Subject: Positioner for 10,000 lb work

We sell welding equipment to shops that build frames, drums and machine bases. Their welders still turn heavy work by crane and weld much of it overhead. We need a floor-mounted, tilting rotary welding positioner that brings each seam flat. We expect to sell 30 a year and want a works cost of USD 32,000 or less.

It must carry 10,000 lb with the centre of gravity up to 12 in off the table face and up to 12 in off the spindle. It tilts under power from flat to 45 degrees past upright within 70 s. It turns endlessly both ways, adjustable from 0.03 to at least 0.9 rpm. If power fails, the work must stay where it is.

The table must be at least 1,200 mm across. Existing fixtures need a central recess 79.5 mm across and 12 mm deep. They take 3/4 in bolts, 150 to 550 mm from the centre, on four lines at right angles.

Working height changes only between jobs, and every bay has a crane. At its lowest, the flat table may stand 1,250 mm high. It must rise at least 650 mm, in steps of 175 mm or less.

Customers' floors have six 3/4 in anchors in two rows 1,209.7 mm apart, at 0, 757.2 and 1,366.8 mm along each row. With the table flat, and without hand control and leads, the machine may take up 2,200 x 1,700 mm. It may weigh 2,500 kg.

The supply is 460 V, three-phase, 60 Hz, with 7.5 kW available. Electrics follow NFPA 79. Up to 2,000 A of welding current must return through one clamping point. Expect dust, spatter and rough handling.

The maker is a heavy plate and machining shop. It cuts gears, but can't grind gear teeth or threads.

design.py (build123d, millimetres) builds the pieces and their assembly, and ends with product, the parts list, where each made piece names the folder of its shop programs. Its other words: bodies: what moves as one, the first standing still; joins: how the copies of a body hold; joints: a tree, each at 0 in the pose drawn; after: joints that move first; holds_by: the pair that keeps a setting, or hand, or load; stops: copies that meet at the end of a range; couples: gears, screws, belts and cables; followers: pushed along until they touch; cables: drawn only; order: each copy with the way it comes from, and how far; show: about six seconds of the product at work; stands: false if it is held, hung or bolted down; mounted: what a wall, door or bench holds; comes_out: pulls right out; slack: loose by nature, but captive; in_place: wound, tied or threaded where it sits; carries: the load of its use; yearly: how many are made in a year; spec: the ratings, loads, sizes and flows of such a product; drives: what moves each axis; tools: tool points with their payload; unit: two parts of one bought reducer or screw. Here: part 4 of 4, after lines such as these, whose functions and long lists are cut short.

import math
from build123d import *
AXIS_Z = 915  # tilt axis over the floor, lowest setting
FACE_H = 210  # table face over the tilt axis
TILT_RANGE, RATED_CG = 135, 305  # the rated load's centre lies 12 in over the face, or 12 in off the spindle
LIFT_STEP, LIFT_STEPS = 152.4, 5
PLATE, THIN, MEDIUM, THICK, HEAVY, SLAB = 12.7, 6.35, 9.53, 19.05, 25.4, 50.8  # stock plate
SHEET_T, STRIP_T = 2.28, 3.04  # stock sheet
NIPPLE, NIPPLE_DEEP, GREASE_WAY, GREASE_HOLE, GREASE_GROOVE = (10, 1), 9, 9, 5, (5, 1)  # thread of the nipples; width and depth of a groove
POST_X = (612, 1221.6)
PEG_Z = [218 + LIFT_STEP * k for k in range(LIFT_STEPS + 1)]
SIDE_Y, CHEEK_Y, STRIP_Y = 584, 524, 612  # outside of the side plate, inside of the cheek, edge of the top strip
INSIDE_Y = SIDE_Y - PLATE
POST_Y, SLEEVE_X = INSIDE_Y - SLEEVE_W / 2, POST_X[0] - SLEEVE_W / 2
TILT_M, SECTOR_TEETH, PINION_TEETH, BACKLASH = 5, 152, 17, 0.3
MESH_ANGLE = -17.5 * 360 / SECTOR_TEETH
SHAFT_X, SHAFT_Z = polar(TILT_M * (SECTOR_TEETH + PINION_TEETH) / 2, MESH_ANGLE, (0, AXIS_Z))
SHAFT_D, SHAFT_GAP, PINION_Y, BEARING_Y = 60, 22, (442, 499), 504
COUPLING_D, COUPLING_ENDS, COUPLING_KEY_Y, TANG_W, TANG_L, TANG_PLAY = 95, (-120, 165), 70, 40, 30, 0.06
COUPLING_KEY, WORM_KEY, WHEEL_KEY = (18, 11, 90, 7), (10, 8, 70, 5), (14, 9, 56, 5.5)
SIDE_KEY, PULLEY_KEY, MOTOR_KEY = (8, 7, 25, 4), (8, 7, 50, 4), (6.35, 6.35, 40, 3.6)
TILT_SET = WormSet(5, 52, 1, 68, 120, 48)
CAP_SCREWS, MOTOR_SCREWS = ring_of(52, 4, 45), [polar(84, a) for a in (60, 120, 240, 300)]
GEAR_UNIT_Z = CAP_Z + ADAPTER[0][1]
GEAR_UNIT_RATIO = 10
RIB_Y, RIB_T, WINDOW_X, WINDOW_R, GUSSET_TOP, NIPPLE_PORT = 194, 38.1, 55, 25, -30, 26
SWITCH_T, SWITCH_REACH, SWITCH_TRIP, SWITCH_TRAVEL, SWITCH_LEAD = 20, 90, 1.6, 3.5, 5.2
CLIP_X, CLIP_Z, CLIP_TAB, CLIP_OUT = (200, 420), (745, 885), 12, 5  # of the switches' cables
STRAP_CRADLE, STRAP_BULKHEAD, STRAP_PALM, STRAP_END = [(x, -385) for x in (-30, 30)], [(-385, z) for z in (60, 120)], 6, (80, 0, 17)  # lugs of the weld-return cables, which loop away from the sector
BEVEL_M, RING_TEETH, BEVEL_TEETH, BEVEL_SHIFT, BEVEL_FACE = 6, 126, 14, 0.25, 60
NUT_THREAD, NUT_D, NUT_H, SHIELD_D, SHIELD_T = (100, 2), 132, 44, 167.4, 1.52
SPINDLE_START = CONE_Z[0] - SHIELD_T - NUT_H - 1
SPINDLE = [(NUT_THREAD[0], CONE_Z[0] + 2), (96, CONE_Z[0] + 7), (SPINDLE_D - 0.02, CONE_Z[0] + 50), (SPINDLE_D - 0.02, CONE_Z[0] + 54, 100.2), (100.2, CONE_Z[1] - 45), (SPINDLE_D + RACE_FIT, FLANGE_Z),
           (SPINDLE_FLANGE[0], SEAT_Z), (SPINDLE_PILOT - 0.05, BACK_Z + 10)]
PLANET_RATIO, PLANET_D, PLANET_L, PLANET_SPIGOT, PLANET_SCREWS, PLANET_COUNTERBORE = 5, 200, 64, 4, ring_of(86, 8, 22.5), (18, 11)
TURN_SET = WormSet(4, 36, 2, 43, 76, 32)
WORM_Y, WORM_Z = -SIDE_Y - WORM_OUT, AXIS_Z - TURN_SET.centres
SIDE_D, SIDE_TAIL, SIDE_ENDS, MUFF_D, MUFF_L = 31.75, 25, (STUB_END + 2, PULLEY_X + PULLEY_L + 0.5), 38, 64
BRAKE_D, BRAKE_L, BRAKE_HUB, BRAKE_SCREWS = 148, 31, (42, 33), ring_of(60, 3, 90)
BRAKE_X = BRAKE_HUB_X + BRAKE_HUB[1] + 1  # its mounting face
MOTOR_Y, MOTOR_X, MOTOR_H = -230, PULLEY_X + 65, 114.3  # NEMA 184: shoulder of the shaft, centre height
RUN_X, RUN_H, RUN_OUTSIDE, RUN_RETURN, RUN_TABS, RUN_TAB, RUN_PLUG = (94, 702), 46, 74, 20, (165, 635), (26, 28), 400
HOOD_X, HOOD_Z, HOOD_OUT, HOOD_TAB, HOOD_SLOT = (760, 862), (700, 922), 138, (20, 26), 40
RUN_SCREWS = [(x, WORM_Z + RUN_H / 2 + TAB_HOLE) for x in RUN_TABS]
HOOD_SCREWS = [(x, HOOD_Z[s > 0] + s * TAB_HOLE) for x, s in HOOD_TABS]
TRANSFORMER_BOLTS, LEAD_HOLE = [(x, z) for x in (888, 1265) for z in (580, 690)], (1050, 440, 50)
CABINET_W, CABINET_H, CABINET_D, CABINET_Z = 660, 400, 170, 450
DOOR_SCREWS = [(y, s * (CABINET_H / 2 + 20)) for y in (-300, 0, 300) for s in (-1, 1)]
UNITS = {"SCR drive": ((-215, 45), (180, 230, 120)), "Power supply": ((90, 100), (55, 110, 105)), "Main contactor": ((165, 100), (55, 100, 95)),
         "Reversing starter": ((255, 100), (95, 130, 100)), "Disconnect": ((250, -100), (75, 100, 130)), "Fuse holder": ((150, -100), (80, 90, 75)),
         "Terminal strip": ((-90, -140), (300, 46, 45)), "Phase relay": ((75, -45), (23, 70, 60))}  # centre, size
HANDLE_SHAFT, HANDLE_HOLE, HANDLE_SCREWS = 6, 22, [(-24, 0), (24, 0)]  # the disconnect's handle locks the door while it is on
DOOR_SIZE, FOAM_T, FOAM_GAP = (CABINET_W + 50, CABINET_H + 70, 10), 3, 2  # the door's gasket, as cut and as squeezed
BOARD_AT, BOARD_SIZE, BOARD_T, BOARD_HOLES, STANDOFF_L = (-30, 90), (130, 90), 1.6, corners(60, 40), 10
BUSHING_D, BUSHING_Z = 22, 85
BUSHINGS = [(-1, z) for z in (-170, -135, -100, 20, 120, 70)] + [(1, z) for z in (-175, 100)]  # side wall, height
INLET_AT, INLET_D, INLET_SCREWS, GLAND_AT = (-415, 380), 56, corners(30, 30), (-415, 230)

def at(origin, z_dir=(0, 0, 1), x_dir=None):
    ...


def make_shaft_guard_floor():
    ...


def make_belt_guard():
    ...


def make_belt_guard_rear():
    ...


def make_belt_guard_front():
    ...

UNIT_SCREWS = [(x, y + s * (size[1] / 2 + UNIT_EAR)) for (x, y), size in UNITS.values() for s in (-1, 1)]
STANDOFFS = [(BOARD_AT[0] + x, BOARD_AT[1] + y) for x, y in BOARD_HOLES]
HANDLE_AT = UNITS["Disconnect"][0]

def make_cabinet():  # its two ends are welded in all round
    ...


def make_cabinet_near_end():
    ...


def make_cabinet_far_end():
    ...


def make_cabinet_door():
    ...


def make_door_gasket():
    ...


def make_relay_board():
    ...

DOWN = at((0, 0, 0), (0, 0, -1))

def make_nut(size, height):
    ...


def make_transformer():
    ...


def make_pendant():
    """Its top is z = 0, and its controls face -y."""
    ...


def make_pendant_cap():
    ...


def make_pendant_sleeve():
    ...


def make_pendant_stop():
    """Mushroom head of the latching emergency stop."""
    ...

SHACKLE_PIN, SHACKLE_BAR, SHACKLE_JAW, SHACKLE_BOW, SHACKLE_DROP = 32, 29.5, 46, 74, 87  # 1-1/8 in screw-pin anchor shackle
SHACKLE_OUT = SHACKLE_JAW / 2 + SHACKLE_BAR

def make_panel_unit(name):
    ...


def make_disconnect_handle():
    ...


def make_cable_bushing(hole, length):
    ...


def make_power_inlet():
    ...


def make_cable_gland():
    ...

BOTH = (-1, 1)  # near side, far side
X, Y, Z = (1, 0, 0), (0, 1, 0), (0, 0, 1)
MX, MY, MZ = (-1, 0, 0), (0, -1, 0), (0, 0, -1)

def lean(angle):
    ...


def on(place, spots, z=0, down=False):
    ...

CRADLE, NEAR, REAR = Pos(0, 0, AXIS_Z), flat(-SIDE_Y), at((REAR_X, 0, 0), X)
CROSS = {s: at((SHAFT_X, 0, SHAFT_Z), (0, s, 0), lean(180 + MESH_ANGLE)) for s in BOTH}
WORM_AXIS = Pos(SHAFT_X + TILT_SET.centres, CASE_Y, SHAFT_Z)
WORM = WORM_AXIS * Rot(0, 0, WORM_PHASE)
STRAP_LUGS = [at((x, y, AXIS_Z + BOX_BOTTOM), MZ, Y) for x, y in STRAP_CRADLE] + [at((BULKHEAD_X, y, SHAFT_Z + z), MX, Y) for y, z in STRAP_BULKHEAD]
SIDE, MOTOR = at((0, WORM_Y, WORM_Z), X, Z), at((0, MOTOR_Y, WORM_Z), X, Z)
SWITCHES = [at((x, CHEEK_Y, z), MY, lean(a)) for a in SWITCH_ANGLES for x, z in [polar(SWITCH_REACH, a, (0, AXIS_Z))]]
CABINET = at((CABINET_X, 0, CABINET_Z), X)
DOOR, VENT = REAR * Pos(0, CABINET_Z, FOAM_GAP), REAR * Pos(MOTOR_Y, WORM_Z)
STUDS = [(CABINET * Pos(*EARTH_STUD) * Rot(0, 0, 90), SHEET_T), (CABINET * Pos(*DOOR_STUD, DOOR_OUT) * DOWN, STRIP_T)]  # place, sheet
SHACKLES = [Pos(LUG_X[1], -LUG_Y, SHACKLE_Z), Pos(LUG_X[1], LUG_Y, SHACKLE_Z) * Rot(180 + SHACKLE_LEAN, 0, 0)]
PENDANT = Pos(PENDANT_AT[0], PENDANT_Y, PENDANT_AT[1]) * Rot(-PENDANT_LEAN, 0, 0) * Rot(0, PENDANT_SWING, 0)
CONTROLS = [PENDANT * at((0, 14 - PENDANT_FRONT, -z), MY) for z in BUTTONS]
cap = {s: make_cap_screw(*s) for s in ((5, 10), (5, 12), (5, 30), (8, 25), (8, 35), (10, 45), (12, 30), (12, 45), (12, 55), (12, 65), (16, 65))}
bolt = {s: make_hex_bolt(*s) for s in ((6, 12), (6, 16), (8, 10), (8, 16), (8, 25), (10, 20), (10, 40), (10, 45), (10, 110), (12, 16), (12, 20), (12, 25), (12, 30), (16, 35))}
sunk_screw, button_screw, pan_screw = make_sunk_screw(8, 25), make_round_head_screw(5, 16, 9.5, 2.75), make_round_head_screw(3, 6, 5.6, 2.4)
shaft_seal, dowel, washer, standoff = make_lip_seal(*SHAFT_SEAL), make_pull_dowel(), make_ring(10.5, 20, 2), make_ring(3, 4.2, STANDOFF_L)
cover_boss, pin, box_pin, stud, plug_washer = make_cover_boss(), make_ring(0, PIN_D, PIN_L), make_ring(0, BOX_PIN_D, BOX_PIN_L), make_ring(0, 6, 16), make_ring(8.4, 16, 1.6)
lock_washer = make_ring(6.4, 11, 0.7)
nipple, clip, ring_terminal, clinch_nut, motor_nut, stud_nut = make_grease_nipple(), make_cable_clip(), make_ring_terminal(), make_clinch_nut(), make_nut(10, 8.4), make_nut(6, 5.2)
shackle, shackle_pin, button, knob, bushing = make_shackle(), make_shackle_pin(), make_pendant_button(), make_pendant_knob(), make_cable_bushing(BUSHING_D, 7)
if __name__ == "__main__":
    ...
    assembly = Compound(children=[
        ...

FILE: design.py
        Pos(RUN_X[0], RUN_RETURN - RUN_OUTSIDE - SIDE_Y, WORM_Z - RUN_H / 2) * make_shaft_guard_floor(),  # Shaft guard floor-1
        NEAR * Pos(RUN_PLUG, WORM_Z, RUN_OUTSIDE) * bolt[8, 10],  # Guard plug-1
        NEAR * Pos(RUN_PLUG, WORM_Z, RUN_OUTSIDE - SHEET_T) * DOWN * make_nut(8, 6.8),  # Guard nut-1
        NEAR * make_belt_guard(),  # Belt guard-1
        at((HOOD_X[0] + SHEET_T, -SIDE_Y, 0), MX, MY) * make_belt_guard_front(),  # Belt guard front-1
        at((HOOD_X[1], -SIDE_Y, 0), MX, MY) * make_belt_guard_rear(),  # Belt guard rear-1
        *[p * bolt[6, 12] for p in on(NEAR, RUN_SCREWS + HOOD_SCREWS, SHEET_T)],  # Guard screw

        NEAR * make_transformer(),  # Transformer-1
        *[p * bolt[12, 16] for p in on(NEAR, TRANSFORMER_BOLTS, 4)],  # Transformer bolt
        at((LEAD_HOLE[0], -INSIDE_Y, LEAD_HOLE[1]), Y) * make_cable_bushing(LEAD_HOLE[2], PLATE - 0.2),  # Lead bushing-1
        CABINET * make_cabinet(),  # Cabinet-1
        CABINET * at((-CABINET_W / 2, 0, 0), X) * make_cabinet_near_end(),  # Cabinet near end-1
        CABINET * at((CABINET_W / 2 - SHEET_T, 0, 0), X) * make_cabinet_far_end(),  # Cabinet far end-1

        CABINET * Pos(*UNITS["SCR drive"][0], SHEET_T) * make_panel_unit("SCR drive"),  # SCR drive-1
        CABINET * Pos(*UNITS["Power supply"][0], SHEET_T) * make_panel_unit("Power supply"),  # Power supply-1
        CABINET * Pos(*UNITS["Main contactor"][0], SHEET_T) * make_panel_unit("Main contactor"),  # Main contactor-1
        CABINET * Pos(*UNITS["Reversing starter"][0], SHEET_T) * make_panel_unit("Reversing starter"),  # Reversing starter-1
        CABINET * Pos(*UNITS["Disconnect"][0], SHEET_T) * make_panel_unit("Disconnect"),  # Disconnect-1
        CABINET * Pos(*UNITS["Fuse holder"][0], SHEET_T) * make_panel_unit("Fuse holder"),  # Fuse holder-1
        CABINET * Pos(*UNITS["Terminal strip"][0], SHEET_T) * make_panel_unit("Terminal strip"),  # Terminal strip-1
        CABINET * Pos(*UNITS["Phase relay"][0], SHEET_T) * make_panel_unit("Phase relay"),  # Phase relay-1
        *[p * clinch_nut for p in on(CABINET, UNIT_SCREWS, 0, True)],  # Unit nut
        *[p * cap[5, 10] for p in on(CABINET, UNIT_SCREWS, SHEET_T + 3)],  # Unit screw
        *[p * stud for p, _ in STUDS],  # Earth stud
        *[p * Pos(0, 0, sheet) * ring_terminal for p, sheet in STUDS],  # Earth terminal
        *[p * Pos(0, 0, sheet + 1) * lock_washer for p, sheet in STUDS],  # Earth washer
        *[p * Pos(0, 0, sheet + 1.7) * stud_nut for p, sheet in STUDS],  # Earth nut
        *[p * standoff for p in on(CABINET, STANDOFFS)],  # Standoff
        CABINET * Pos(*BOARD_AT, STANDOFF_L) * make_relay_board(),  # Relay board-1
        *[p * pan_screw for p in on(CABINET, STANDOFFS, STANDOFF_L + BOARD_T)],  # Board screw
        *[CABINET * at((s * CABINET_W / 2, y, BUSHING_Z), (s, 0, 0)) * bushing for s, y in BUSHINGS],  # Cable bushing
        DOOR * make_cabinet_door(),  # Cabinet door-1
        DOOR * Pos(0, 0, -(FOAM_T + FOAM_GAP) / 2) * make_door_gasket(),  # Door gasket-1
        *[p * bolt[6, 16] for p in on(DOOR, DOOR_SCREWS, STRIP_T)],  # Door screw
        DOOR * Pos(*HANDLE_AT, STRIP_T) * make_disconnect_handle(),  # Disconnect handle-1
        *[p * cap[5, 10] for p in on(DOOR * Pos(*HANDLE_AT), HANDLE_SCREWS, 0, True)],  # Handle screw
        REAR * Pos(*INLET_AT) * make_power_inlet(),  # Power inlet-1
        *[p * cap[5, 12] for p in on(REAR * Pos(*INLET_AT), INLET_SCREWS, 6)],  # Inlet screw
        REAR * Pos(*GLAND_AT) * make_cable_gland(),  # Cable gland-1
        PENDANT * make_pendant(),  # Pendant-1
        PENDANT * make_pendant_cap(),  # Pendant cap-1
        PENDANT * make_pendant_sleeve(),  # Pendant sleeve-1
        *[CONTROLS[k] * button for k in (1, 3, 4, 5)],  # Pendant button
        CONTROLS[6] * make_pendant_stop(),  # Pendant stop-1
        *[CONTROLS[k] * knob for k in (0, 2)],  # Pendant knob
    ])


# ---------------------------------------------------------------- the product
BLUE, BARE, BLACK = "#3f9bd4 paint", "steel", "blackened steel"
MILD, S355, C45, ALLOY = "mild steel S235", "structural steel S355", "steel C45", "alloy steel 42CrMo4"
CASE_STEEL, BRONZE, DC01, IRON = "case-hardening steel 16MnCr5", "phosphor bronze", "steel DC01", "cast iron"
MADE = {
    (MILD, BLUE): ["Floor plate", "Near side", "Far side", "Front plate", "Cheek", "Trunnion boss", "Top strip", "Motor shelf", "Rear plate", "Rear tab", "Lifting lug",
                   "Earth block", "Deck", "Bearing block", "Case cover", "Cover boss", "Worm cap", "Motor adapter", "Gear guard", "Drum", "Drum flange", "Box cover", "Brake bracket"],
    (S355, BLUE): ["Near leg", "Far leg", "Cross member", "Post", "Sleeve", "Bulkhead", "Bulkhead rib", "Cradle bottom", "Cradle top", "Cradle wall", "Cradle rib", "Reducer rib",
                   "Cradle gusset", "Cradle end", "Cradle hub", "Spindle tube", "Sector web", "Stop block", "Stop lug", "Table core", "Table back", "Anchor plate"],
    (DC01, BLUE): ["Shaft guard", "Shaft guard floor", "Belt guard", "Belt guard front", "Belt guard rear", "Inner guard", "Inner guard stay", "Cabinet", "Cabinet near end",
                   "Cabinet far end", "Cabinet door", "Vent cover", "Front keeper", "Rear keeper"],
    (C45, BLUE): ["Front peg", "Near trunnion", "Far trunnion", "Spindle nut"],
    (ALLOY, BLUE): ["Sector rim", "Box cap", "Seal cap"],
    (IRON, BLUE): ["Tilt case", "Trunnion box"],
    (S355, BARE): ["Table top"],
    (DC01, BARE): ["Foot shim", "Cap shim", "Box cap shim"],
    (MILD, "#2a2a2a paint"): ["Deck grip"],
    (MILD, BLACK): ["Limit cam", "End washer", "Bearing shield", "Thrust washer"],
    (C45, BLACK): ["Rear peg", "Cross coupling", "Side shaft", "Side coupling", "Shaft pulley", "Motor pulley", "Setting ring"],
    (ALLOY, BLACK): ["Ring gear"],
    (ALLOY, BARE): ["Pinion shaft", "Wheel shaft", "Input shaft", "Spindle"],
    (CASE_STEEL, BARE): ["Tilt worm", "Rotation worm", "Bevel pinion"],
    (BRONZE, "bronze"): ["Case bush", "Trunnion bush", "Nose bush", "Shaft bush", "Input bush", "Tilt wheel", "Rotation wheel"],
    ("rubber NBR", "black rubber"): ["Case gasket", "Box gasket", "Cover gasket"],  # NBR-bonded fibre jointing
    ("foam", "black rubber"): ["Door gasket"],
    ("aluminium 5052-H32", "aluminium"): ["Data plate"],
    ("aluminium 5052-H32", "#202020 paint"): ["Chart plate"],
    ("FR4", "green plastic"): ["Relay board"],
}
# Screws are of class 8.8 or better; those on turning pieces and on the gear cases are set in thread-locking compound.
STANDARD = {
    "Earth bolt": "ISO4017 M10x45", "Deck screw": "ISO4017 M8x16", "Plate screw": "ISO7045 M3x6", "Block screw": "ISO4762 M12x30", "Coupling screw": "ISO4026 M10x12",
    "Case dowel": "ISO2338 16x32", "Case screw": "ISO4017 M8x25", "Case bolt": "ISO4017 M16x35", "Worm cap screw": "ISO4017 M8x25", "Adapter screw": "ISO4762 M8x25",
    "Tilt motor bolt": "ISO4762 M8x35", "Retaining bolt": "ISO4017 M12x25", "Switch screw": "ISO4762 M5x30", "Clip screw": "ISO4762 M5x12", "Sector screw": "ISO4762 M12x45",
    "Cam screw": "ISO4026 M6x16", "Trunnion screw": "ISO10642 M8x25", "Ring screw": "ISO4762 M12x55", "Ring dowel": "ISO2338 16x32", "Spindle screw": "ISO4762 M16x65",
    "Nut screw": "ISO4026 M10x16", "End screw": "ISO10642 M8x25", "Box dowel": "ISO2338 10x22", "Box bolt": "ISO4017 M10x110", "Box screw": "ISO4017 M6x16",
    "Plug washer": "NYLON M8", "Oil plug": "ISO4017 M8x10", "Box cap screw": "ISO7380 M5x16", "Shaft screw": "ISO4026 M6x6", "Pillow bolt": "ISO4017 M12x30",
    "Motor pulley screw": "ISO4026 M6x8", "Motor washer": "ISO7089 M10", "Motor bolt": "ISO4017 M10x40", "Motor nut": "ISO4032 M10",
    "Guard plug": "ISO4017 M8x10", "Guard nut": "ISO4032 M8", "Guard screw": "ISO4017 M6x12", "Transformer bolt": "ISO4017 M12x16", "Unit nut": "CLINCH M5",
    "Unit screw": "ISO4762 M5x10", "Earth stud": "STUD M6x16", "Earth nut": "ISO4032 M6", "Standoff": "STANDOFF M3x10", "Board screw": "ISO7045 M3x6",
    "Inner guard screw": "ISO4017 M6x12", "Door screw": "ISO4017 M6x16", "Inlet screw": "ISO4762 M5x12", "Handle screw": "ISO4762 M5x10", "Vent screw": "ISO4017 M6x12",
    "Block dowel": "ISO2338 16x32", "Wheel screw": "ISO4762 M12x65", "Lug bolt": "ISO4017 M12x20", "Reducer screw": "ISO4762 M10x45",
    "Hub bolt": "ISO4017 M10x20", "Brake screw": "ISO4017 M6x16", "Bracket bolt": "ISO4017 M8x16", "Keeper screw": "ISO4017 M6x12",
}
PAINTED = ("Box bolt", "Box screw", "Plug washer", "Oil plug", "Box cap screw", "Pillow bolt", "Guard plug", "Guard screw", "Transformer bolt", "Trunnion screw", "Deck screw", "Door screw", "Vent screw")


def bought(name, finish, grams, material="steel", **words):
    return {"bought": name, "finish": finish, "material": material, "grams": grams, **words}


def thread(male, size, pitch, start, end):
    return {"male": male, "d": size, "pitch": pitch, "from": list(start), "to": list(end)}


def bought_key(key):
    return bought(f"parallel key DIN 6885 A {key[0]} x {key[1]} x {key[2]}", BARE, round(key[0] * key[1] * key[2] * 0.0075))


TILT_MOTOR = f"right-angle hollow-shaft gear motor with spring-set brake, 460 V 2980 W (4 hp), {GEAR_UNIT_RATIO}:1, 175 rpm"
DC_MOTOR = "DC motor NEMA 184 with tachogenerator, 180 V 3730 W (5 hp), 1750 rpm"
REDUCER = f"sealed planetary reducer {PLANET_RATIO}:1, 2,000 N m, flange-mounted, with splined sun and carrier"
BRAKE, BLOCK_BEARING = "spring-set disc brake 38 N m, 24 V 27 W", "sealed spherical roller bearing 60 x 110 x 34, BS2-2212-2RS"
PENDANT_NAME, SHACKLE_NAME, SWITCH_NAME = "pendant station with seven controls, one a latching emergency stop, 24 V", "screw-pin anchor shackle 1-1/8 in, 9.5 t", "roller-plunger limit switch 24 V 2 A"
UNITS_BOUGHT = {
    "Coupling key": bought_key(COUPLING_KEY), "Wheel key": bought_key(WHEEL_KEY), "Worm key": bought_key(WORM_KEY), "Pulley key": bought_key(PULLEY_KEY),
    "Side key": bought_key(SIDE_KEY), "Motor key": bought("parallel key 1/4 in square x 40", BARE, 12),
    "Worm cone": bought("tapered roller bearing 30208", BARE, 280), "Worm cup": bought("tapered roller bearing 30208", BARE, 140),
    "Box cone": bought("tapered roller bearing 32205", BARE, 125), "Box cup": bought("tapered roller bearing 32205", BARE, 60),
    "Block bearing": bought(BLOCK_BEARING, BARE, 850), "Block race": bought(BLOCK_BEARING, BARE, 450),
    "Reducer": bought(REDUCER, "grey paint", 9000, threads=[thread(False, 10, 1.5, (x, y, RIB_Y), (x, y, RIB_Y - 21)) for x, y in PLANET_SCREWS]),
    "Reducer sun": bought(REDUCER, BARE, 300), "Reducer carrier": bought(REDUCER, BARE, 900),
    "Brake": bought(BRAKE, BLACK, 3000, threads=[thread(False, 6, 1, (x, y, 0), (x, y, -12)) for x, y in BRAKE_SCREWS]), "Brake hub": bought(BRAKE, BARE, 230),
    "Spindle cone": bought("tapered roller bearing 687/672", BARE, 2150), "Spindle cup": bought("tapered roller bearing 687/672", BARE, 1230),
    "Shaft seal": bought("lip seal DIN 3760 85 x 100 x 9", "black rubber", 35, "rubber NBR"), "Worm seal": bought("lip seal DIN 3760 35 x 52 x 7", "black rubber", 14, "rubber NBR"),
    "Box seal": bought("lip seal DIN 3760 24 x 35 x 7", "black rubber", 7, "rubber NBR"), "Belt": bought("poly-V belt 8 PK 1190", "black rubber", 190, "rubber CR"),
    "Tilt motor": bought(TILT_MOTOR, "grey paint", 57000, threads=[thread(False, 8, 1.25, (x, y, 0), (x, y, 19)) for x, y in MOTOR_SCREWS]),
    "Tilt motor output": bought(TILT_MOTOR, BARE, 2000),
    "Rotation motor": bought(DC_MOTOR, "grey paint", 66000),
    "Rotation motor shaft": bought(DC_MOTOR, BARE, 900),
    "Pillow block": bought("pillow block bearing UCP206-20", BLUE, 1100, "cast iron"),
    "Pillow ring": bought("pillow block bearing UCP206-20", BLACK, 200, threads=[thread(False, 6, 1, (23, 0, 21), (SIDE_D / 2, 0, 21))]),
    "Limit switch": bought(SWITCH_NAME, "dark grey paint", 140, "zinc"), "Switch plunger": bought(SWITCH_NAME, BARE, 15),
    "Shackle": bought(SHACKLE_NAME, "#4a4548 paint", 2600, threads=[thread(False, SHACKLE_PIN, 3.5, (SHACKLE_JAW / 2 + 1, 0, 0), (SHACKLE_OUT - 1, 0, 0))]),
    "Shackle pin": bought(SHACKLE_NAME, "#7d2b35 paint", 800, threads=[thread(True, SHACKLE_PIN, 3.5, (SHACKLE_JAW / 2 - 2, 0, 0), (SHACKLE_OUT, 0, 0))]),
    "Transformer": bought("potted transformer 460 V to 230 V, 7.5 kVA", BLUE, 57000),
    "SCR drive": bought("regenerative SCR drive with line fuses, dynamic braking and a 24 V brake output, 230 V in, 180 V 25 A out", "aluminium", 4800, "aluminium"),
    "Power supply": bought("power supply 460 V to 24 V 5 A", "aluminium", 650, "aluminium"),
    "Main contactor": bought("contactor 3-pole 460 V 32 A, coil 24 V", "dark grey plastic", 520, "PA6"),
    "Reversing starter": bought("interlocked reversing contactors with overload relay, 460 V 9 A, coils 24 V", "dark grey plastic", 1100, "PA6"),
    "Disconnect": bought("rotary disconnect switch 3-pole 600 V 30 A", "dark grey plastic", 450, "PA6"),
    "Disconnect handle": bought("door-interlocked rotary handle for a 6 mm shaft, IP65", "red plastic", 90, "PA6", threads=[thread(False, 5, 0.8, (x, y, 0), (x, y, 9)) for x, y in HANDLE_SCREWS]),
    "Phase relay": bought("phase-sequence and phase-loss relay 460 V", "light grey plastic", 110, "PA6"),
    "Cable lug": bought("compression lug 240 mm2, M12", BARE, 230, "copper"),
    "Fuse holder": bought("fuse holder 3-pole with 25 A fuses", "light grey plastic", 300, "PA6"),
    "Terminal strip": bought("terminal strip with earth terminals, 600 V 35 A", "light grey plastic", 450, "PA6"),
    "Cable bushing": bought("cable bushing for a 22 mm hole", "black plastic", 2, "PA6"),
    "Lead bushing": bought("cable bushing for a 50 mm hole", "black plastic", 7, "PA6"), "Cable clip": bought("P-clip for a 6 mm cable", "black plastic", 1, "PA6"),
    "Earth terminal": bought("ring terminal M6, 6 mm2", BARE, 2, "copper"), "Sector dowel": bought("hardened pull dowel 25 m6 x 60, tapped M10", BLUE, 220),
    "Earth washer": bought("toothed lock washer DIN 6798 A 6.4", BARE, 0.3), "Hub washer": bought("large washer ISO 7093, 10.5 x 30 x 2.5", BARE, 12),
    "Grease nipple": bought("grease nipple DIN 71412 A, M10 x 1", BARE, 7, threads=[thread(True, *NIPPLE, (0, 0, 0), (0, 0, -5.5))]),
    "Power inlet": bought("pin-and-sleeve power inlet 3-pole and earth, 480 V 30 A", "red plastic", 220, "PA6"),
    "Cable gland": bought("cable gland M25", "black plastic", 20, "PA6", threads=[thread(True, 25, 1.5, (0, 0, 0), (0, 0, -9))]),
    "Pendant": bought(PENDANT_NAME, "#d9bb3c plastic", 1500, "PA6"), "Pendant cap": bought(PENDANT_NAME, "aluminium", 150, "aluminium"),
    "Pendant sleeve": bought(PENDANT_NAME, "black rubber", 50, "rubber CR"), "Pendant button": bought(PENDANT_NAME, "chrome", 40, "zinc"),
    "Pendant knob": bought(PENDANT_NAME, "black plastic", 30, "PA6"), "Pendant stop": bought(PENDANT_NAME, "red plastic", 40, "PA6"),
}
PIECES = {name: {"folder": name.lower().replace(" ", "_"), "material": material, "finish": finish} for (material, finish), names in MADE.items() for name in names}
PIECES["Spindle"]["threads"] = [thread(True, *NUT_THREAD, (0, 0, SPINDLE_START), (0, 0, SPINDLE[0][1]))]
PIECES["Spindle nut"]["threads"] = [thread(False, *NUT_THREAD, (0, 0, 0), (0, 0, NUT_H))]
PIECES |= {name: {"bought": size, **({"finish": BLUE} if name in PAINTED else {})} for name, size in STANDARD.items()} | UNITS_BOUGHT


def copies(*names):
    """ "Post 1-4" gives Post-1 to Post-4, "Post 2" Post-2, and "Deck" Deck-1."""
    found = []
    for name in names:
        piece, _, numbers = name.rpartition(" ") if name[-1].isdigit() else (name, "", "1")
        first, _, last = numbers.partition("-")
        found += [f"{piece}-{k}" for k in range(int(first), int(last or first) + 1)]
    return found


def joined(how, name, *others):
    """Each copy of name to each of the others."""
    return [[a, b, how] for a in copies(name) for b in copies(*others)]


def paired(how, names, others):
    return [[a, b, how] for a, b in zip(copies(names), copies(others))]


def put(way, travel, *names, **words):
    return {"put": [n for name in names for n in ([name] if name[0] == "@" else copies(name))], "from": list(way), "travel": travel, **words}


def along(path, *names, **words):
    return {"put": [n for name in names for n in ([name] if name[0] == "@" else copies(name))], "path": [list(move) for move in path], **words}


def first(name):
    return {"put": copies(name)}


def group(name, *steps):
    return {"group": name, "steps": list(steps)}


def back(way):
    return tuple(-v for v in way)


def spot(place, x=0, y=0, z=0):
    return [round(v, 2) for v in (place * Pos(x, y, z)).position]


def heading(place, way=Z):
    return [round(b - a, 4) for a, b in zip(place.position, (place * Pos(*way)).position)]


def cable(d, points, start, end, finish="black rubber", source="chassis"):
    """A cable of the chassis; it leaves the source body along start and arrives along end."""
    ways = [start, *((Vector(c) - Vector(b)).normalized() + (Vector(b) - Vector(a)).normalized() for a, b, c in zip(points, points[1:], points[2:])), end]
    return {"d": d, "finish": finish, "through": [["chassis" if k else source, list(p), [round(v, 3) for v in Vector(w).normalized()]] for k, (p, w) in enumerate(zip(points, ways))]}


def terminal(unit, across=0, side=1):
    """A point on a unit's upper or lower terminal shelf, in the cabinet."""
    if unit == "Relay board":
        return BOARD_AT[0] + across, BOARD_AT[1] + side * (BOARD_SIZE[1] / 2 - 7), STANDOFF_L + BOARD_T
    (x, y), (_, height, depth) = UNITS[unit]
    return x + across, y + side * 0.43 * height, SHEET_T + 0.75 * depth


def link(d, a, b, height, finish):
    """A loom that arches from one terminal in the cabinet to another."""
    rise = min(0.3, 30 / math.dist(a[:2], b[:2]))
    crown = [(a[0] + (b[0] - a[0]) * t, a[1] + (b[1] - a[1]) * t, height) for t in (rise, 1 - rise)]
    loom = cable(d, [spot(CABINET, *p) for p in (a, *crown, b)], X, MX, finish)
    loom["through"][1][2] = loom["through"][2][2] = heading(CABINET, tuple((Vector(crown[1]) - Vector(crown[0])).normalized()))
    return loom


def entry(k):
    """Three points through a bushing of the cabinet, from outside."""
    s, y = BUSHINGS[k]
    return [spot(CABINET, s * (CABINET_W / 2 + d), y, BUSHING_Z) for d in (16, 0, -14)]


def to_strip(k, across, side):
    x, y, z = terminal("Terminal strip", across, side)
    return [*entry(k), spot(CABINET, x + BUSHINGS[k][0] * 50, (y + BUSHINGS[k][1]) / 2, BUSHING_Z), spot(CABINET, x, y, z)]


KEYED, PEGS, PEG_PULL = heading(CROSS[1], X), copies("Front peg 1-2", "Rear peg 1-2"), 150
PENDANT_LEAD = [(1164, -594, 1067), (1215, -440, 1100), (1262, -310, 1102), (1300, -215, 1088), (1345, -195, 1020), (1360, -330, 820), (1375, -620, 590), (1400, -815, 428),
                (1490, -855, 330), (1610, -852, 220), (1700, -873, 104), (1720, -905, 18), (1605, -968, 8), (1490, -965, 12), (1410, -880, 40), (1390, -760, 60), (1420, -610, 85), (1410, -470, 160)]
BLOCK_DRAW = 40  # a pinion shaft is drawn so far out of its block
UNDER_SHELF = [(0, 0, -90), (-222, 0, 0), (0, 0, 500)]
TILT_RATIO, BEVEL_RATIO = SECTOR_TEETH / PINION_TEETH, RING_TEETH / BEVEL_TEETH

product = {
    "name": "Welding positioner, 10,000 lb, powered tilt and rotation",
    "yearly": 30,
    "pieces": PIECES,
    "bodies": {
        "base": copies("Near leg", "Far leg", "Cross member 1-2", "Post 1-4", "Anchor plate 1-2"),
        "chassis": copies(
            "Floor plate", "Near side", "Far side", "Sleeve 1-4", "Front plate", "Cheek 1-2", "Trunnion boss 1-2", "Top strip 1-2", "Bulkhead", "Bulkhead rib 1-2", "Motor shelf", "Rear plate",
            "Rear tab", "Lifting lug 1-4", "Earth block", "Earth bolt 1-2", "Deck", "Deck grip 1-2", "Deck screw 1-4", "Data plate", "Chart plate", "Plate screw 1-8",
            "Vent cover", "Vent screw 1-4", "Stop block", "Thrust washer 1-2", "Cable lug 3-4", "Lug bolt 3-4", "Brake", "Brake bracket", "Brake screw 1-3", "Bracket bolt 1-2",
            "Bearing block 1-2", "Block race 1-2", "Block screw 1-8", "Block dowel 1-4", "Tilt case", "Case cover 1-2", "Cover boss 1-2", "Case gasket 1-2", "Case bush 1-2", "Case dowel 1-4", "Shaft seal 1-2", "Case screw 1-18",
            "Foot shim", "Cap shim 1-2", "Cable clip 1-4", "Clip screw 1-4", "Box gasket", "Cover gasket", "Box cap shim 1-2", "Box dowel 1-2", "Plug washer 1-4",
            "Motor nut 1-4", "Shaft guard floor", "Lead bushing", "Unit nut 1-16", "Earth stud 1-2", "Earth terminal 1-2", "Earth washer 1-2", "Earth nut 1-2",
            "Inner guard", "Inner guard stay", "Inner guard screw 1-2", "Front keeper 1-2", "Rear keeper 1-2", "Keeper screw 1-8",
            "Case bolt 1-4", "Worm cup 1-2", "Worm cap", "Worm cap screw 1-4", "Motor adapter", "Worm seal", "Adapter screw 1-4", "Tilt motor", "Tilt motor bolt 1-4",
            "Limit switch 1-2", "Switch screw 1-4", "Near trunnion", "Far trunnion", "Trunnion screw 1-8", "Shaft bush", "Input bush", "Trunnion box", "Box cover", "Box bolt 1-4",
            "Box screw 1-2", "Oil plug 1-4", "Box cup 1-2", "Box cap", "Seal cap", "Box seal", "Box cap screw 1-12", "Pillow block", "Pillow bolt 1-2", "Rotation motor",
            "Motor washer 1-4", "Motor bolt 1-4", "Belt", "Shaft guard", "Guard plug", "Guard nut", "Belt guard", "Belt guard front", "Belt guard rear", "Guard screw 1-5",
            "Transformer", "Transformer bolt 1-4", "Cabinet", *UNITS, "Unit screw 1-16", "Standoff 1-4", "Relay board", "Board screw 1-4", "Cable bushing 1-8", "Cabinet door",
            "Cabinet near end", "Cabinet far end", "Door gasket", "Disconnect handle", "Handle screw 1-2",
            "Door screw 1-6", "Power inlet", "Inlet screw 1-4", "Cable gland"),
        "pendant": copies("Pendant", "Pendant cap", "Pendant sleeve", "Pendant button 1-4", "Pendant stop", "Pendant knob 1-2"),
        "near shackle": copies("Shackle 1", "Shackle pin 1"),
        "far shackle": copies("Shackle 2", "Shackle pin 2"),
        **{peg: [peg] for peg in PEGS},
        "cradle": copies("Cradle bottom", "Cradle top", "Cradle wall 1-2", "Cradle rib", "Reducer rib", "Cradle gusset", "Cradle end 1-2", "Cradle hub 1-2", "Spindle tube", "Gear guard", "Trunnion bush 1-2",
                         "Nose bush", "Sector web 1-2", "Sector rim 1-2", "Sector dowel 1-4", "Sector screw 1-10", "Limit cam", "Cam screw", "Spindle cup 1-2", "Grease nipple 1-3",
                         "Stop lug 1-2", "Reducer", "Reducer screw 1-8", "Cable lug 1-2", "Lug bolt 1-2"),
        "table": copies("Table top", "Table core", "Table back", "Drum", "Drum flange", "Ring gear", "Ring screw 1-12", "Ring dowel 1-3", "Spindle", "Spindle screw 1-12", "Spindle cone 1-2",
                        "Setting ring", "Bearing shield", "Spindle nut", "Nut screw", "Grease nipple 4"),
        "cross shaft": copies("Pinion shaft 1-2", "Block bearing 1-2", "Cross coupling", "Coupling key 1-4", "Coupling screw 1-2", "Wheel shaft", "Tilt wheel", "Wheel screw 1-12"),
        "tilt worm": copies("Tilt worm", "Worm cone 1-2", "Worm key", "Tilt motor output", "Retaining bolt"),
        "bevel shaft": copies("Bevel pinion", "Reducer carrier"),
        "input shaft": copies("Input shaft", "Reducer sun", "Wheel key 1-2", "Rotation wheel", "End washer", "End screw"),
        "side shaft": copies("Rotation worm", "Box cone 1-2", "Side shaft", "Side coupling", "Side key 1-2", "Shaft screw 1-2", "Pillow ring", "Shaft pulley", "Pulley key",
                             "Brake hub", "Hub washer", "Hub bolt"),
        "armature": copies("Rotation motor shaft", "Motor key", "Motor pulley", "Motor pulley screw"),
        "flat plunger": copies("Switch plunger 1"),
        "forward plunger": copies("Switch plunger 2"),
    },
    "joins": [  # welds are MIG fillets; those of the posts lie in bevels and are ground flush, so that the chassis comes right down
        *joined("weld", "Cross member 1-2", "Near leg", "Far leg"), *joined("weld", "Cross member 1", "Post 1-2"), *joined("weld", "Cross member 2", "Post 3-4"),
        *joined("weld", "Floor plate", "Sleeve 1-4"), *joined("weld", "Inner guard", "Inner guard stay"),
        *joined("weld", "Near leg", "Anchor plate 1"), *joined("weld", "Far leg", "Anchor plate 2"),
        *joined("weld", "Near side", "Floor plate", "Sleeve 1", "Sleeve 3", "Front plate", "Trunnion boss 1", "Top strip 1", "Motor shelf", "Rear plate", "Rear tab", "Lifting lug 1", "Lifting lug 3", "Earth block"),
        *joined("weld", "Far side", "Floor plate", "Sleeve 2", "Sleeve 4", "Front plate", "Trunnion boss 2", "Top strip 2", "Motor shelf", "Rear plate", "Lifting lug 2", "Lifting lug 4"),
        *joined("weld", "Cheek 1-2", "Front plate", "Bulkhead"), *paired("weld", "Cheek 1-2", "Trunnion boss 1-2"), *paired("weld", "Cheek 1-2", "Top strip 1-2"),
        *paired("weld", "Cheek 1-2", "Sleeve 1-2"), *joined("weld", "Rear plate", "Floor plate", "Cabinet"), *joined("weld", "Deck", "Deck grip 1-2"),
        *joined("weld", "Bulkhead rib 1-2", "Bulkhead", "Sleeve 1-2"), *joined("weld", "Shaft guard", "Shaft guard floor"), *paired("weld", "Case cover 1-2", "Cover boss 1-2"),
        *joined("weld", "Cradle wall 1-2", "Cradle bottom", "Cradle top", "Cradle end 1-2", "Gear guard"), *joined("weld", "Cradle rib", "Cradle bottom", "Cradle wall 1-2"),
        *joined("weld", "Reducer rib", "Cradle bottom", "Cradle wall 1-2", "Cradle top"), *joined("weld", "Cradle gusset", "Cradle bottom", "Spindle tube", "Cradle rib"),
        *joined("weld", "Stop block", "Cheek 2"), *joined("weld", "Stop lug 1-2", "Sector web 2"),
        *joined("weld", "Cabinet near end", "Cabinet", "Rear plate"), *joined("weld", "Cabinet far end", "Cabinet", "Rear plate"),
        *joined("weld", "Spindle tube", "Cradle bottom", "Cradle top"), *paired("weld", "Cradle end 1-2", "Cradle hub 1-2"), *paired("weld", "Sector web 1-2", "Sector rim 1-2"),
        *joined("weld", "Table core", "Table top", "Table back"), *joined("weld", "Drum", "Table back", "Drum flange"), *joined("weld", "Belt guard", "Belt guard front", "Belt guard rear"),
        *paired("press", "Block bearing 1-2", "Pinion shaft 1-2"), *paired("press", "Trunnion bush 1-2", "Cradle hub 1-2"), *joined("press", "Nose bush", "Reducer rib"),
        *joined("press", "Near trunnion", "Shaft bush", "Input bush"), *joined("press", "Sector dowel 1-2", "Sector web 1"), *joined("press", "Sector dowel 3-4", "Sector web 2"),
        *joined("press", "Worm cone 1-2", "Tilt worm"), *joined("press", "Cheek 1", "Block dowel 1-2"), *joined("press", "Cheek 2", "Block dowel 3-4"), *joined("press", "Box cone 1-2", "Rotation worm"),
        *joined("press", "Spindle cone 1", "Spindle"), *joined("press", "Spindle cup 1-2", "Spindle tube"),
        *paired("press", "Shaft seal 1-2", "Cover boss 1-2"), *joined("press", "Worm seal", "Motor adapter"), *joined("press", "Box seal", "Seal cap"),
        *paired("press", "Case bush 1-2", "Cover boss 1-2"), *joined("press", "Case dowel 1-4", "Tilt case"), *joined("press", "Ring dowel 1-3", "Drum flange"),
        *joined("press", "Near side", "Box dowel 1-2", "Lead bushing"), *joined("press", "Earth stud 2", "Cabinet door"),
        *joined("press", "Cabinet", "Standoff 1-4", "Unit nut 1-16", "Earth stud 1"),
        *joined("press", "Cabinet near end", "Cable bushing 1-6"), *joined("press", "Cabinet far end", "Cable bushing 7-8"),  # the bushings snap in
    ],
    "joints": [
        {"name": "height", "type": "slide", "on": "base", "moves": "chassis", "at": [POST_X[0], -POST_Y, PEG_Z[0]], "axis": Z, "range": [0, LIFT_STEPS * LIFT_STEP],
         "after": {f"{peg} out": PEG_PULL for peg in PEGS}, "comes_out": True, "holds_by": ["Front peg-1", "Post-1"]},
        *[{"name": f"{peg} out", "type": "slide", "on": "chassis", "moves": peg, "at": [x, s * POST_Y, PEG_Z[-1]], "axis": [0, s, 0], "range": [0, PEG_PULL], "comes_out": True}
          for peg, (x, s) in zip(PEGS, [(x, s) for x in POST_X for s in BOTH])],
        *[{"name": name, "type": "hinge", "on": "chassis", "moves": name, "at": spot(place), "axis": X, "slack": True}
          for name, place in zip(("near shackle", "far shackle", "pendant"), (*SHACKLES, PENDANT * Pos(0, 0, 104)))],
        # Should a limit switch fail, a lug of the far sector meets the stop block 0.8 degrees past the end, with the pinions in mesh and the table clear of the chassis.
        {"name": "tilt", "type": "hinge", "on": "chassis", "moves": "cradle", "at": [0, 0, AXIS_Z], "axis": MY, "range": [0, TILT_RANGE]},
        {"name": "rotation", "type": "hinge", "on": "cradle", "moves": "table", "at": [0, 0, AXIS_Z], "axis": Z},
        {"name": "cross shaft", "type": "hinge", "on": "chassis", "moves": "cross shaft", "at": [SHAFT_X, 0, SHAFT_Z], "axis": MY},
        {"name": "tilt worm", "type": "hinge", "on": "chassis", "moves": "tilt worm", "at": spot(WORM_AXIS), "axis": Z},
        {"name": "bevel shaft", "type": "hinge", "on": "cradle", "moves": "bevel shaft", "at": [0, -RIB_Y, AXIS_Z], "axis": Y},
        {"name": "input shaft", "type": "hinge", "on": "chassis", "moves": "input shaft", "at": [0, -SIDE_Y, AXIS_Z], "axis": Y},
        {"name": "side shaft", "type": "hinge", "on": "chassis", "moves": "side shaft", "at": [0, WORM_Y, WORM_Z], "axis": X},
        {"name": "armature", "type": "hinge", "on": "chassis", "moves": "armature", "at": [MOTOR_X, MOTOR_Y, WORM_Z], "axis": X},
        *[{"name": name, "type": "slide", "on": "chassis", "moves": name, "at": spot(place, 20, 0, SWITCH_T / 2), "axis": heading(place, X), "range": [low, low + SWITCH_TRAVEL]}
          for name, place, low in zip(("flat plunger", "forward plunger"), SWITCHES, (-SWITCH_TRIP, 0))],
    ],
    "stops": [{"joint": "height", "at": 0, "between": ["Floor plate-1", "Cross member-1"]}],
    # The reducer's housing tilts with the cradle, so the input shaft turns 45 x rotation - tilt; its couple leaves the tilt out
    "couples": [
        {"follows": "cross shaft", "drive": "tilt", "ratio": -TILT_RATIO, "between": ["Pinion shaft-1", "Sector rim-1"]},
        {"follows": "tilt worm", "drive": "cross shaft", "ratio": -TILT_SET.ratio, "between": ["Tilt worm-1", "Tilt wheel-1"]},
        {"follows": "bevel shaft", "drive": "rotation", "ratio": BEVEL_RATIO, "between": ["Bevel pinion-1", "Ring gear-1"]},
        {"follows": "input shaft", "drive": "bevel shaft", "ratio": PLANET_RATIO, "between": ["Reducer sun-1", "Reducer carrier-1"], "unit": True},
        {"follows": "side shaft", "drive": "input shaft", "ratio": TURN_SET.ratio, "between": ["Rotation worm-1", "Rotation wheel-1"]},
        {"follows": "armature", "drive": "side shaft", "between": ["Motor pulley-1", "Shaft pulley-1"], "belt": "Belt-1"},
    ],
    "followers": [{"joint": name, "between": [plunger, "Limit cam-1"], "toward": -1} for name, plunger in zip(("flat plunger", "forward plunger"), copies("Switch plunger 1-2"))],
    # Tilt: 16.3 N m x 10 x 52 x 8.94 x 0.44 = 33,300 N m; 28.7 kN on the wheel's teeth.
    # Rotation: 20.3 N m x 2.15 x 18 x 5 x 9 = 35,400 N m, x 0.73 running and x 0.45 from rest; the drive's current limit holds it to the peak. 1 rpm; 4.6 kN on the wheel's teeth.
    # The two-start worm doesn't lock itself: the brake holds the table, which asks 17 N m of its 38 at most.
    "drives": [
        {"joint": "tilt", "by": ["Tilt motor-1", "Tilt motor output-1"], "rated": 33300, "peak": 46700, "speed": 2.25, "brake": True},
        {"joint": "rotation", "by": ["Rotation motor-1", "Rotation motor shaft-1"], "rated": 14100, "peak": 20000, "speed": 6, "with": "tilt", "brake": True},
    ],
    "tools": [{"on": "Table top-1", "at": [0, 0, AXIS_Z + FACE_H + RATED_CG], "payload_kg": 4536}],  # at the rated centre of gravity
    "carries": [{"on": ["Table top-1"], "newtons": 44500}],
    # Both worm cases run in oil; the reducer and the pinions' bearings are sealed. Each hub's nipple feeds its trunnion, and the near one the two bushes inside it too;
    # one under the cradle feeds the nose bush, and one in the spindle's end its two bearings, between the setting ring and the shield.
    "stands": False,
    "mounted": ["Near leg-1", "Far leg-1"],  # anchored to the floor
    # Rails: 460 V three-phase, 17 A with one motor running, from the inlet through the terminal strip, disconnect, 25 A fuses and main contactor.
    #   230 V, 32 A, from the transformer to the SCR drive; 180 V DC, 25 A, from the SCR drive; 24 V DC, 5 A, from the power supply to the relay board.
    # Tilt motor and its brake (6.2 A): reversing starter, 12 mm cable. Rotation motor (25 A) and its tachogenerator: SCR drive, 14 mm cable.
    # Rotation brake (24 V, 1.1 A): SCR drive, which frees it once the motor has torque, 6 mm cable. Phase relay: its contact is in series with the emergency stop at the terminal strip, so that the tilt can't run against its limits.
    # Limit switches: relay board, in series with their own direction, 6 mm cables. Pendant: relay board and SCR drive, 14 mm lead.
    # The pendant's selector stays in forward, off or reverse; its tilt buttons work while they are held.
    # Interlock: the relay board lets only one of the two motors run at a time, which keeps the machine within 7.5 kW.
    # Emergency stop: latches, and drops the run relay and the main contactor, which cuts both drives and sets both brakes.
    # Earth: from the inlet to the terminal strip, thence to a stud on the cabinet, one on its door, and by a core of each cable to the motors and the transformer.
    # Weld return, 2,000 A: table, preloaded spindle bearings in conductive grease, cradle, two 240 mm2 cables past the trunnions, chassis, earth block.
    "cables": [
        cable(14, [spot(PENDANT, 0, 0, 104), *PENDANT_LEAD, spot(REAR, *GLAND_AT, 45), spot(REAR, *GLAND_AT, -15), (1215, -400, 255), *to_strip(0, -135, -1)], heading(PENDANT), MX, source="pendant"),
        cable(14, [spot(REAR, *INLET_AT, -30), (1205, -405, 345), *to_strip(1, -100, -1)], MX, MX),
        cable(12, [(LEAD_HOLE[0], -SIDE_Y, LEAD_HOLE[1] - 10), (LEAD_HOLE[0] + 5, -500, 425), (1130, -410, 375), *to_strip(2, -120, 1)], Y, MX),
        cable(14, [(LEAD_HOLE[0], -SIDE_Y, LEAD_HOLE[1] + 10), (LEAD_HOLE[0] + 5, -500, 452), (1130, -420, 462), *entry(3), spot(CABINET, -305, BUSHINGS[3][1], BUSHING_Z)], Y, Y),
        cable(14, [(MOTOR_X + 300, MOTOR_Y - 125, WORM_Z - 50), (1150, -385, 690), (1185, -410, 610), *entry(4), spot(CABINET, -305, BUSHINGS[4][1], BUSHING_Z)], MZ, Y),
        cable(12, [spot(WORM_AXIS, 280, -115, GEAR_UNIT_Z + 70), (1000, 235, 860), (1170, 350, 720), (1200, 405, 600), *entry(7), spot(CABINET, 302.5, BUSHINGS[7][1], BUSHING_Z)], X, MY),
        cable(6, [(BRAKE_X - 9, WORM_Y + BRAKE_D / 2, WORM_Z), (BRAKE_X - 9, -520, 785), (BRAKE_X - 5, -510, 650), (900, -490, 590), (1130, -430, 528), *entry(5), spot(CABINET, -305, BUSHINGS[5][1], BUSHING_Z)], Y, Y),
        *[cable(27, [spot(start, *STRAP_END), *loop, spot(end, *STRAP_END)], Y, MY, source="cradle")
          for start, end, loop in zip(STRAP_LUGS[:2], STRAP_LUGS[2:], ([(40, -170, 712), (250, -135, 700), (460, -175, 695)], [(110, -175, 733), (280, -125, 750), (460, -160, 755)]))],
        *[cable(6, [spot(place, 44, s * 20, SWITCH_T / 2), *way, *[(x + dx, CHEEK_Y - CLIP_OUT, clip_z) for x in CLIP_X for dx in (-14, 14)], (490, 500, 815 + 3 * dy), (560, 460, 808 + dy), (690, 455, 780 + dy), (800, 440, 480), (1130, 405, 285 + dy),
                    *[(x, y, z + dy - 4) for x, y, z in entry(6)], spot(CABINET, 100, -179 + dy, BUSHING_Z), spot(CABINET, *terminal("Terminal strip", 130 - 2 * dy, -1))], heading(place, (0, s, 0)), MX)
          for place, s, dy, clip_z, way in zip(SWITCHES, (1, -1), (0, 8), CLIP_Z, ([(100, 516, 762)], [(132, 516, 962), (148, 518, 908)]))],
        *[cable(4, [spot(CABINET, *terminal("Terminal strip", across)), spot(CABINET, *crown), spot(place, 19, 0, sheet + 3)], X, heading(place, MX), "green plastic")
          for (place, sheet), across, crown in zip(STUDS, (-143, -70), ((-270, -90, 50), (-140, -95, 120)))],
        link(7, terminal("Terminal strip", 140), terminal("Disconnect", -15, -1), 152, "black plastic"),
        link(7, terminal("Disconnect", 0), terminal("Fuse holder", 0), 140, "black plastic"),
        link(7, terminal("Fuse holder", 25), terminal("Main contactor", 10, -1), 120, "black plastic"),
        link(5, terminal("Fuse holder", -25), terminal("Power supply", 0, -1), 125, "black plastic"),
        link(4, terminal("Fuse holder", -10, -1), terminal("Phase relay", 0, -1), 100, "black plastic"),
        link(4, terminal("Phase relay", 0), terminal("Terminal strip", 60), 105, "blue plastic"),
        link(7, terminal("Main contactor", 10), terminal("Reversing starter", 0), 130, "black plastic"),
        link(7, terminal("Main contactor", -15, -1), terminal("Terminal strip", 90), 150, "black plastic"),
        link(4, terminal("Power supply", 0), terminal("Relay board", 45), 125, "blue plastic"),
        link(4, terminal("Relay board", 20), terminal("Main contactor", -15), 140, "blue plastic"),
        link(4, terminal("Relay board", 5), terminal("Reversing starter", -30), 155, "blue plastic"),
        link(4, terminal("Relay board", -35), terminal("SCR drive", 60), 140, "blue plastic"),
        link(7, terminal("Relay board", 0, -1), terminal("Terminal strip", 30), 90, "blue plastic"),
        link(4, terminal("SCR drive", 40, -1), terminal("Terminal strip", 0), 125, "blue plastic"),
    ],
    "order": [
        first("Near leg"), put(Y, 50, "Cross member 1-2"), put(Y, 50, "Far leg"), put(X, 170, "Anchor plate 1-2"), put(Z, 50, "Post 1-4"),
        group("cabinet", first("Cabinet"), put(MY, 20, "Cabinet near end"), put(Y, 20, "Cabinet far end"), put(MX, 20, "Standoff 1-4", "Unit nut 1-16", "Earth stud 1")),
        group("chassis weldment", first("Floor plate"), put(Z, 50, "Near side", "Far side"), put(Y, 50, "Sleeve 1", "Sleeve 3"), put(MY, 50, "Sleeve 2", "Sleeve 4"),
              put(Z, 420, "Motor shelf"), put(MX, 700, "Front plate"), put(Z, 900, "Cheek 1-2"), put(MY, 30, "Stop block"), put(MY, 70, "Trunnion boss 1"), put(Y, 70, "Trunnion boss 2"),
              put(Z, 600, "Bulkhead"), put(X, 110, "Bulkhead rib 1-2"), put(X, 50, "Rear plate"), put(X, 180, "@cabinet"), put(Z, 260, "Top strip 1-2"), put(X, 30, "Rear tab"),
              put(MY, 60, "Lifting lug 1", "Lifting lug 3", "Earth block"), put(Y, 60, "Lifting lug 2", "Lifting lug 4")),
        put(Z, 900, "@chassis weldment"), put(MY, PEG_PULL, "Front peg 1", "Rear peg 1"), put(Y, PEG_PULL, "Front peg 2", "Rear peg 2"),
        put(lean(45), 50, "Earth bolt 1-2"),

        put(Y, 60, "Bearing block 1"), put(MY, 80, "Block screw 1-4"), put(MY, 60, "Bearing block 2"), put(Y, 80, "Block screw 5-8"), put(MY, 20, "Cable clip 1-4"), put(MY, 20, "Clip screw 1-4"),
        group("near pinion", first("Pinion shaft 1"), put(MY, 50, "Block bearing 1", "Block race 1"), put(KEYED, 20, "Coupling key 1"), put(back(KEYED), 20, "Coupling key 2"), put(Y, 110, "Cross coupling")),
        along([(0, BLOCK_DRAW, 0), (0, 0, 500)], "@near pinion"),
        group("outer cover", first("Case cover 2"), put(Y, 30, "Cover boss 2"), put(MY, 30, "Case bush 2"), put(Y, 20, "Shaft seal 2")),
        group("inner cover", first("Case cover 1"), put(MY, 30, "Cover boss 1"), put(Y, 30, "Case bush 1"), put(MY, 20, "Shaft seal 1")),
        group("dowelled case", first("Tilt case"), put(MY, 30, "Case dowel 1-2"), put(Y, 30, "Case dowel 3-4"), put(MY, 30, "Case gasket 1"), put(Y, 30, "Case gasket 2")),
        group("adapter", first("Motor adapter"), put(Z, 20, "Worm seal")),

        group("tilt reducer", first("Wheel shaft"), put(MY, 260, "Tilt wheel"), put(MY, 80, "Wheel screw 1-12"), put(Y, 50, "@outer cover"),
              put(MY, 300, "@dowelled case"), put(Y, 30, "Case screw 10-18"), put(Z, 320, "Tilt worm", lead=TILT_SET.lead, at=spot(WORM_AXIS)),
              put(MZ, 50, "Worm cone 1", "Worm cup 1"), put(Z, 190, "Worm cone 2", "Worm cup 2"), put(MZ, 10, "Cap shim 1"), put(MZ, 30, "Worm cap"), put(MZ, 30, "Worm cap screw 1-4"),
              put(MZ, 10, "Plug washer 4"), put(MZ, 20, "Oil plug 4"), put(Z, 10, "Plug washer 3"), put(Z, 20, "Oil plug 3"), put(Z, 150, "Cap shim 2"),
              put(Z, 170, "@adapter"), put(Z, 40, "Adapter screw 1-4"), put(heading(WORM, X), 20, "Worm key"), put(MY, 300, "@inner cover"), put(MY, 30, "Case screw 1-9"),
              put(Y, 430, "Pinion shaft 2"), put(Y, 50, "Block bearing 2", "Block race 2"), put(KEYED, 20, "Coupling key 3"), put(back(KEYED), 20, "Coupling key 4")),
        along([(0, -BLOCK_DRAW, 0), (0, 0, 650)], "@tilt reducer", aside={"Cross coupling-1": [0, -COUPLING_ENDS[1] - SHAFT_GAP, 0]}),
        along([(0, -210, 0), (0, 0, 500)], "Foot shim"), along([(40, 0, 0), (0, -100, 0), (100, 0, 0), (0, 0, 500)], "Case bolt 1-4"),
        put(KEYED, 20, "Coupling screw 1-2"), put(Y, 36, "Block dowel 1-2"), put(MY, 36, "Block dowel 3-4"),  # the dowels' holes are drilled and reamed now, through block and cheek
        put(Z, 250, "Tilt motor", "Tilt motor output", aside={"Front peg-2": [0, 40, 0]}), put(Z, 60, "Retaining bolt"),
        *[along([(0, 0, -38), (0, s * 45, 0), (0, 0, 500)], bolts) for s, bolts in ((1, "Tilt motor bolt 1-2"), (-1, "Tilt motor bolt 3-4"))],
        put(MY, 30, "Limit switch 1", "Switch plunger 1"), put(MY, 40, "Switch screw 1-2"),
        put(MX, 20, "Cable lug 3-4"), put(MX, 30, "Lug bolt 3-4"),

        group("near sector", first("Sector web 1"), put(MY, 60, "Sector rim 1")), group("far sector", first("Sector web 2"), put(Y, 60, "Sector rim 2"), put(Y, 20, "Stop lug 1-2")),
        group("cradle", first("Cradle bottom"), put(Z, 50, "Cradle rib", "Reducer rib"), put(Z, 60, "Spindle tube"), put(X, 160, "Cradle gusset"), put(MX, 30, "Cradle wall 1"), put(X, 30, "Cradle wall 2"),
              put(Z, 120, "Cradle top"), put(MY, 30, "Cradle end 1"), put(Y, 30, "Cradle end 2"), put(MY, 40, "Cradle hub 1"), put(Y, 40, "Cradle hub 2"), put(Z, 100, "Gear guard"),
              put(MY, 320, "Nose bush"), along([(0, PLANET_SPIGOT + 1, 0), (0, 0, 220)], "Reducer", "Reducer sun", "Reducer carrier"),
              *[along([(0, -60, 0), (s * 46, 0, 0), (0, 0, 300)], *screws) for s, screws in ((1, ["Reducer screw 3-6"]), (-1, ["Reducer screw 1-2", "Reducer screw 7-8"]))],
              put(MY, 100, "Trunnion bush 1"), put(Y, 100, "Trunnion bush 2"), put(MY, 90, "@near sector"), put(Y, 90, "@far sector"),
              put(MY, 70, "Sector dowel 1-2"), put(Y, 70, "Sector dowel 3-4"), put(Y, 50, "Sector screw 1-5"), put(MY, 50, "Sector screw 6-10"), put(Y, 30, "Limit cam"),
              put(Z, 20, "Cam screw", "Grease nipple 1-2"), put(MZ, 30, "Grease nipple 3", "Cable lug 1-2"), put(MZ, 30, "Lug bolt 1-2")),
        put(lean(180 + MESH_ANGLE), 700, "@cradle"), put(MX, 200, "Thrust washer 1-2"), put(Y, 180, "Far trunnion"), put(Y, 30, "Trunnion screw 5-8"),
        put(MY, 10, "Limit switch 2", "Switch plunger 2"), put(MY, 40, "Switch screw 3-4"), put(MY, 440, "Bevel pinion"),
        group("hollow trunnion", first("Near trunnion"), put(MY, 110, "Input bush"), put(Y, 250, "Input shaft"), put(Y, 350, "Shaft bush")), put(MY, 470, "@hollow trunnion"), put(MY, 30, "Trunnion screw 1-4"),

        # The worm box is built on the bench: each cone is pressed on with the worm's other end on the anvil, before the caps go on. The worm then holds the wheel by its throat.
        group("sealed cap", first("Seal cap"), put(X, 20, "Box seal")),
        group("worm box", first("Trunnion box"), put(MY, 100, "Rotation wheel"), put(X, 180, "Rotation worm", lead=TURN_SET.lead, at=spot(SIDE)),
              put(MX, 40, "Box cone 1", "Box cup 1"), put(X, 80, "Box cone 2", "Box cup 2"), put(MX, 20, "Box cap shim 1"), put(MX, 20, "Box cap"), put(MX, 20, "Box cap screw 1-6"),
              put(X, 60, "Box cap shim 2"), put(X, 60, "@sealed cap"), put(X, 20, "Box cap screw 7-12")),
        put(Z, 20, "Wheel key 1"), put(MZ, 20, "Wheel key 2"), put(MY, 30, "Box dowel 1-2"), put(MY, 100, "Box gasket"), put(MY, 100, "@worm box"),
        put(MY, 20, "End washer"), put(MY, 30, "End screw"), put(Z, 20, "Side key 1"),
        put(MY, 20, "Cover gasket"), put(MY, 20, "Box cover"), put(MY, 10, "Plug washer 1-2"), put(MY, 120, "Box bolt 1-4", "Box screw 1-2", "Oil plug 1-2"),
        group("side drive", first("Side shaft"), put(X, 130, "Pillow block", "Pillow ring"), put(Z, 20, "Side key 2", "Pulley key"), put(X, 70, "Shaft pulley"), put(MX, 40, "Side coupling"),
              put(X, 40, "Brake", "Brake hub"), put(X, 10, "Hub washer"), put(X, 30, "Hub bolt"), put(Z, 20, "Shaft screw 2"), put(MZ, 20, "Shaft screw 1")),
        along([(33, 0, 0), (0, -120, 0)], "@side drive"), put(MY, 40, "Pillow bolt 1-2"),
        group("motor", {"put": copies("Rotation motor", "Rotation motor shaft")}, put(Z, 20, "Motor key"), put(MX, 70, "Motor pulley"), put(Z, 20, "Motor pulley screw")),
        put(Z, 380, "@motor"), along(UNDER_SHELF, "Motor washer 1-4"), along(UNDER_SHELF, "Motor bolt 1-4"),
        *[along([(0, 0, 13), (0, s * 60, 0), (0, 0, 350)], f"Motor nut {k}", f"Motor nut {k + 2}") for k, s in zip((1, 2), BOTH)],
        {"put": copies("Belt"), "in_place": "wound"},  # the endless belt is slipped on with the motor slid up its slots, then drawn tight
        along([(12, 0, 0), (0, 190, 0), (0, 0, 400)], "Brake bracket"), along([(0, 70, 0), (0, 0, 400)], "Bracket bolt 1-2"), put(X, 20, "Brake screw 1-3"),

        # The core is welded to the top through its windows, and the back to the core by plug welds; face, spindle seat and gear seat are machined after that.
        group("table", first("Table top"), put(MZ, 30, "Table core"), put(MZ, 30, "Table back"), put(MZ, 30, "Drum"), put(MZ, 30, "Drum flange"), put(MZ, 30, "Spindle"),
              put(MZ, 70, "Spindle screw 1-12"), put(MZ, 380, "Ring gear"), put(MZ, 70, "Ring dowel 1-3", "Ring screw 1-12"), put(MZ, 390, "Setting ring"), put(MZ, 380, "Spindle cone 1", "Spindle cup 1")),
        put(Z, 400, "@table"), put(MZ, 100, "Spindle cone 2", "Spindle cup 2"), put(MZ, 60, "Bearing shield"), put(MZ, 50, "Spindle nut"), put(MX, 20, "Nut screw"), put(MZ, 20, "Grease nipple 4"),

        put(MY, 20, "Cable bushing 1-6"), put(Y, 20, "Cable bushing 7-8"), put(X, 200, *UNITS), put(X, 200, "Relay board"),
        put(X, 200, "Unit screw 1-16", "Board screw 1-4"), put(X, 200, "Earth terminal 1"), put(X, 200, "Earth washer 1"), put(X, 200, "Earth nut 1"), along([(0, 100, 0), (-310, 0, 0), (0, 0, 700)], "Lead bushing"),
        group("door", first("Cabinet door"), put(X, 20, "Earth stud 2"), put(MX, 20, "Earth terminal 2"), put(MX, 20, "Earth washer 2"), put(MX, 20, "Earth nut 2"),
              put(X, 20, "Disconnect handle"), put(MX, 20, "Handle screw 1-2")), put(X, 30, "Door gasket"), put(X, 50, "@door"),
        put(X, 20, "Door screw 1-6"), put(X, 40, "Power inlet", "Cable gland"), put(X, 20, "Inlet screw 1-4"), put(X, 20, "Vent cover"), put(X, 20, "Vent screw 1-4"),
        put(MY, 30, "Transformer"), put(MY, 30, "Transformer bolt 1-4"),
        group("shaft guard", first("Shaft guard"), put(MY, 20, "Guard plug"), put(Y, 20, "Guard nut"), put(MZ, 20, "Shaft guard floor")), put(MY, 90, "@shaft guard"),
        group("belt guard", first("Belt guard"), put(MX, 20, "Belt guard front"), put(X, 20, "Belt guard rear")), put(MY, 150, "@belt guard"), put(MY, 20, "Guard screw 1-5"),
        group("inner guard", first("Inner guard"), put(X, 20, "Inner guard stay")), along([(0, 50, 0), (0, 0, 400)], "@inner guard"), put(Z, 380, "Inner guard screw 1-2"),
        put(MY, 20, "Data plate", "Chart plate"), put(MY, 20, "Plate screw 1-8"),
        put(MY, 40, "Front keeper 1", "Rear keeper 1"), put(Y, 40, "Front keeper 2", "Rear keeper 2"), put(MY, 20, "Keeper screw 1-4"), put(Y, 20, "Keeper screw 5-8"),
        group("deck", first("Deck"), put(X, 20, "Deck grip 1-2")), put(X, 900, "@deck"), put(X, 20, "Deck screw 1-4"),
        put(MY, 120, "Shackle 1"), put(Y, 120, "Shackle 2"), put(MX, 120, "Shackle pin 1-2"),
        put(heading(PENDANT, MY), 100, "Pendant", "Pendant cap", "Pendant sleeve", "Pendant button 1-4", "Pendant stop", "Pendant knob 1-2"),
    ],
    "show": [{"move": {"tilt": 45}, "seconds": 1.5}, {"move": {"rotation": 180}, "seconds": 1.5, "steady": True},
             {"move": {"tilt": TILT_RANGE}, "seconds": 2}, {"move": {"rotation": 360}, "seconds": 1.5}, {"move": {"tilt": 0}, "seconds": 2}],
    "spec": {"grams": 2150000, "volts": 460, "watts": 7500,
             "loads": [{"on": "Table top-1", "newtons": 44500, "way": MZ, "at": [-RATED_CG, 0, AXIS_Z + FACE_H]},
                       {"on": "Table top-1", "newtons": 44500, "way": MX, "at": [0, 0, AXIS_Z + FACE_H + RATED_CG]}]},
}
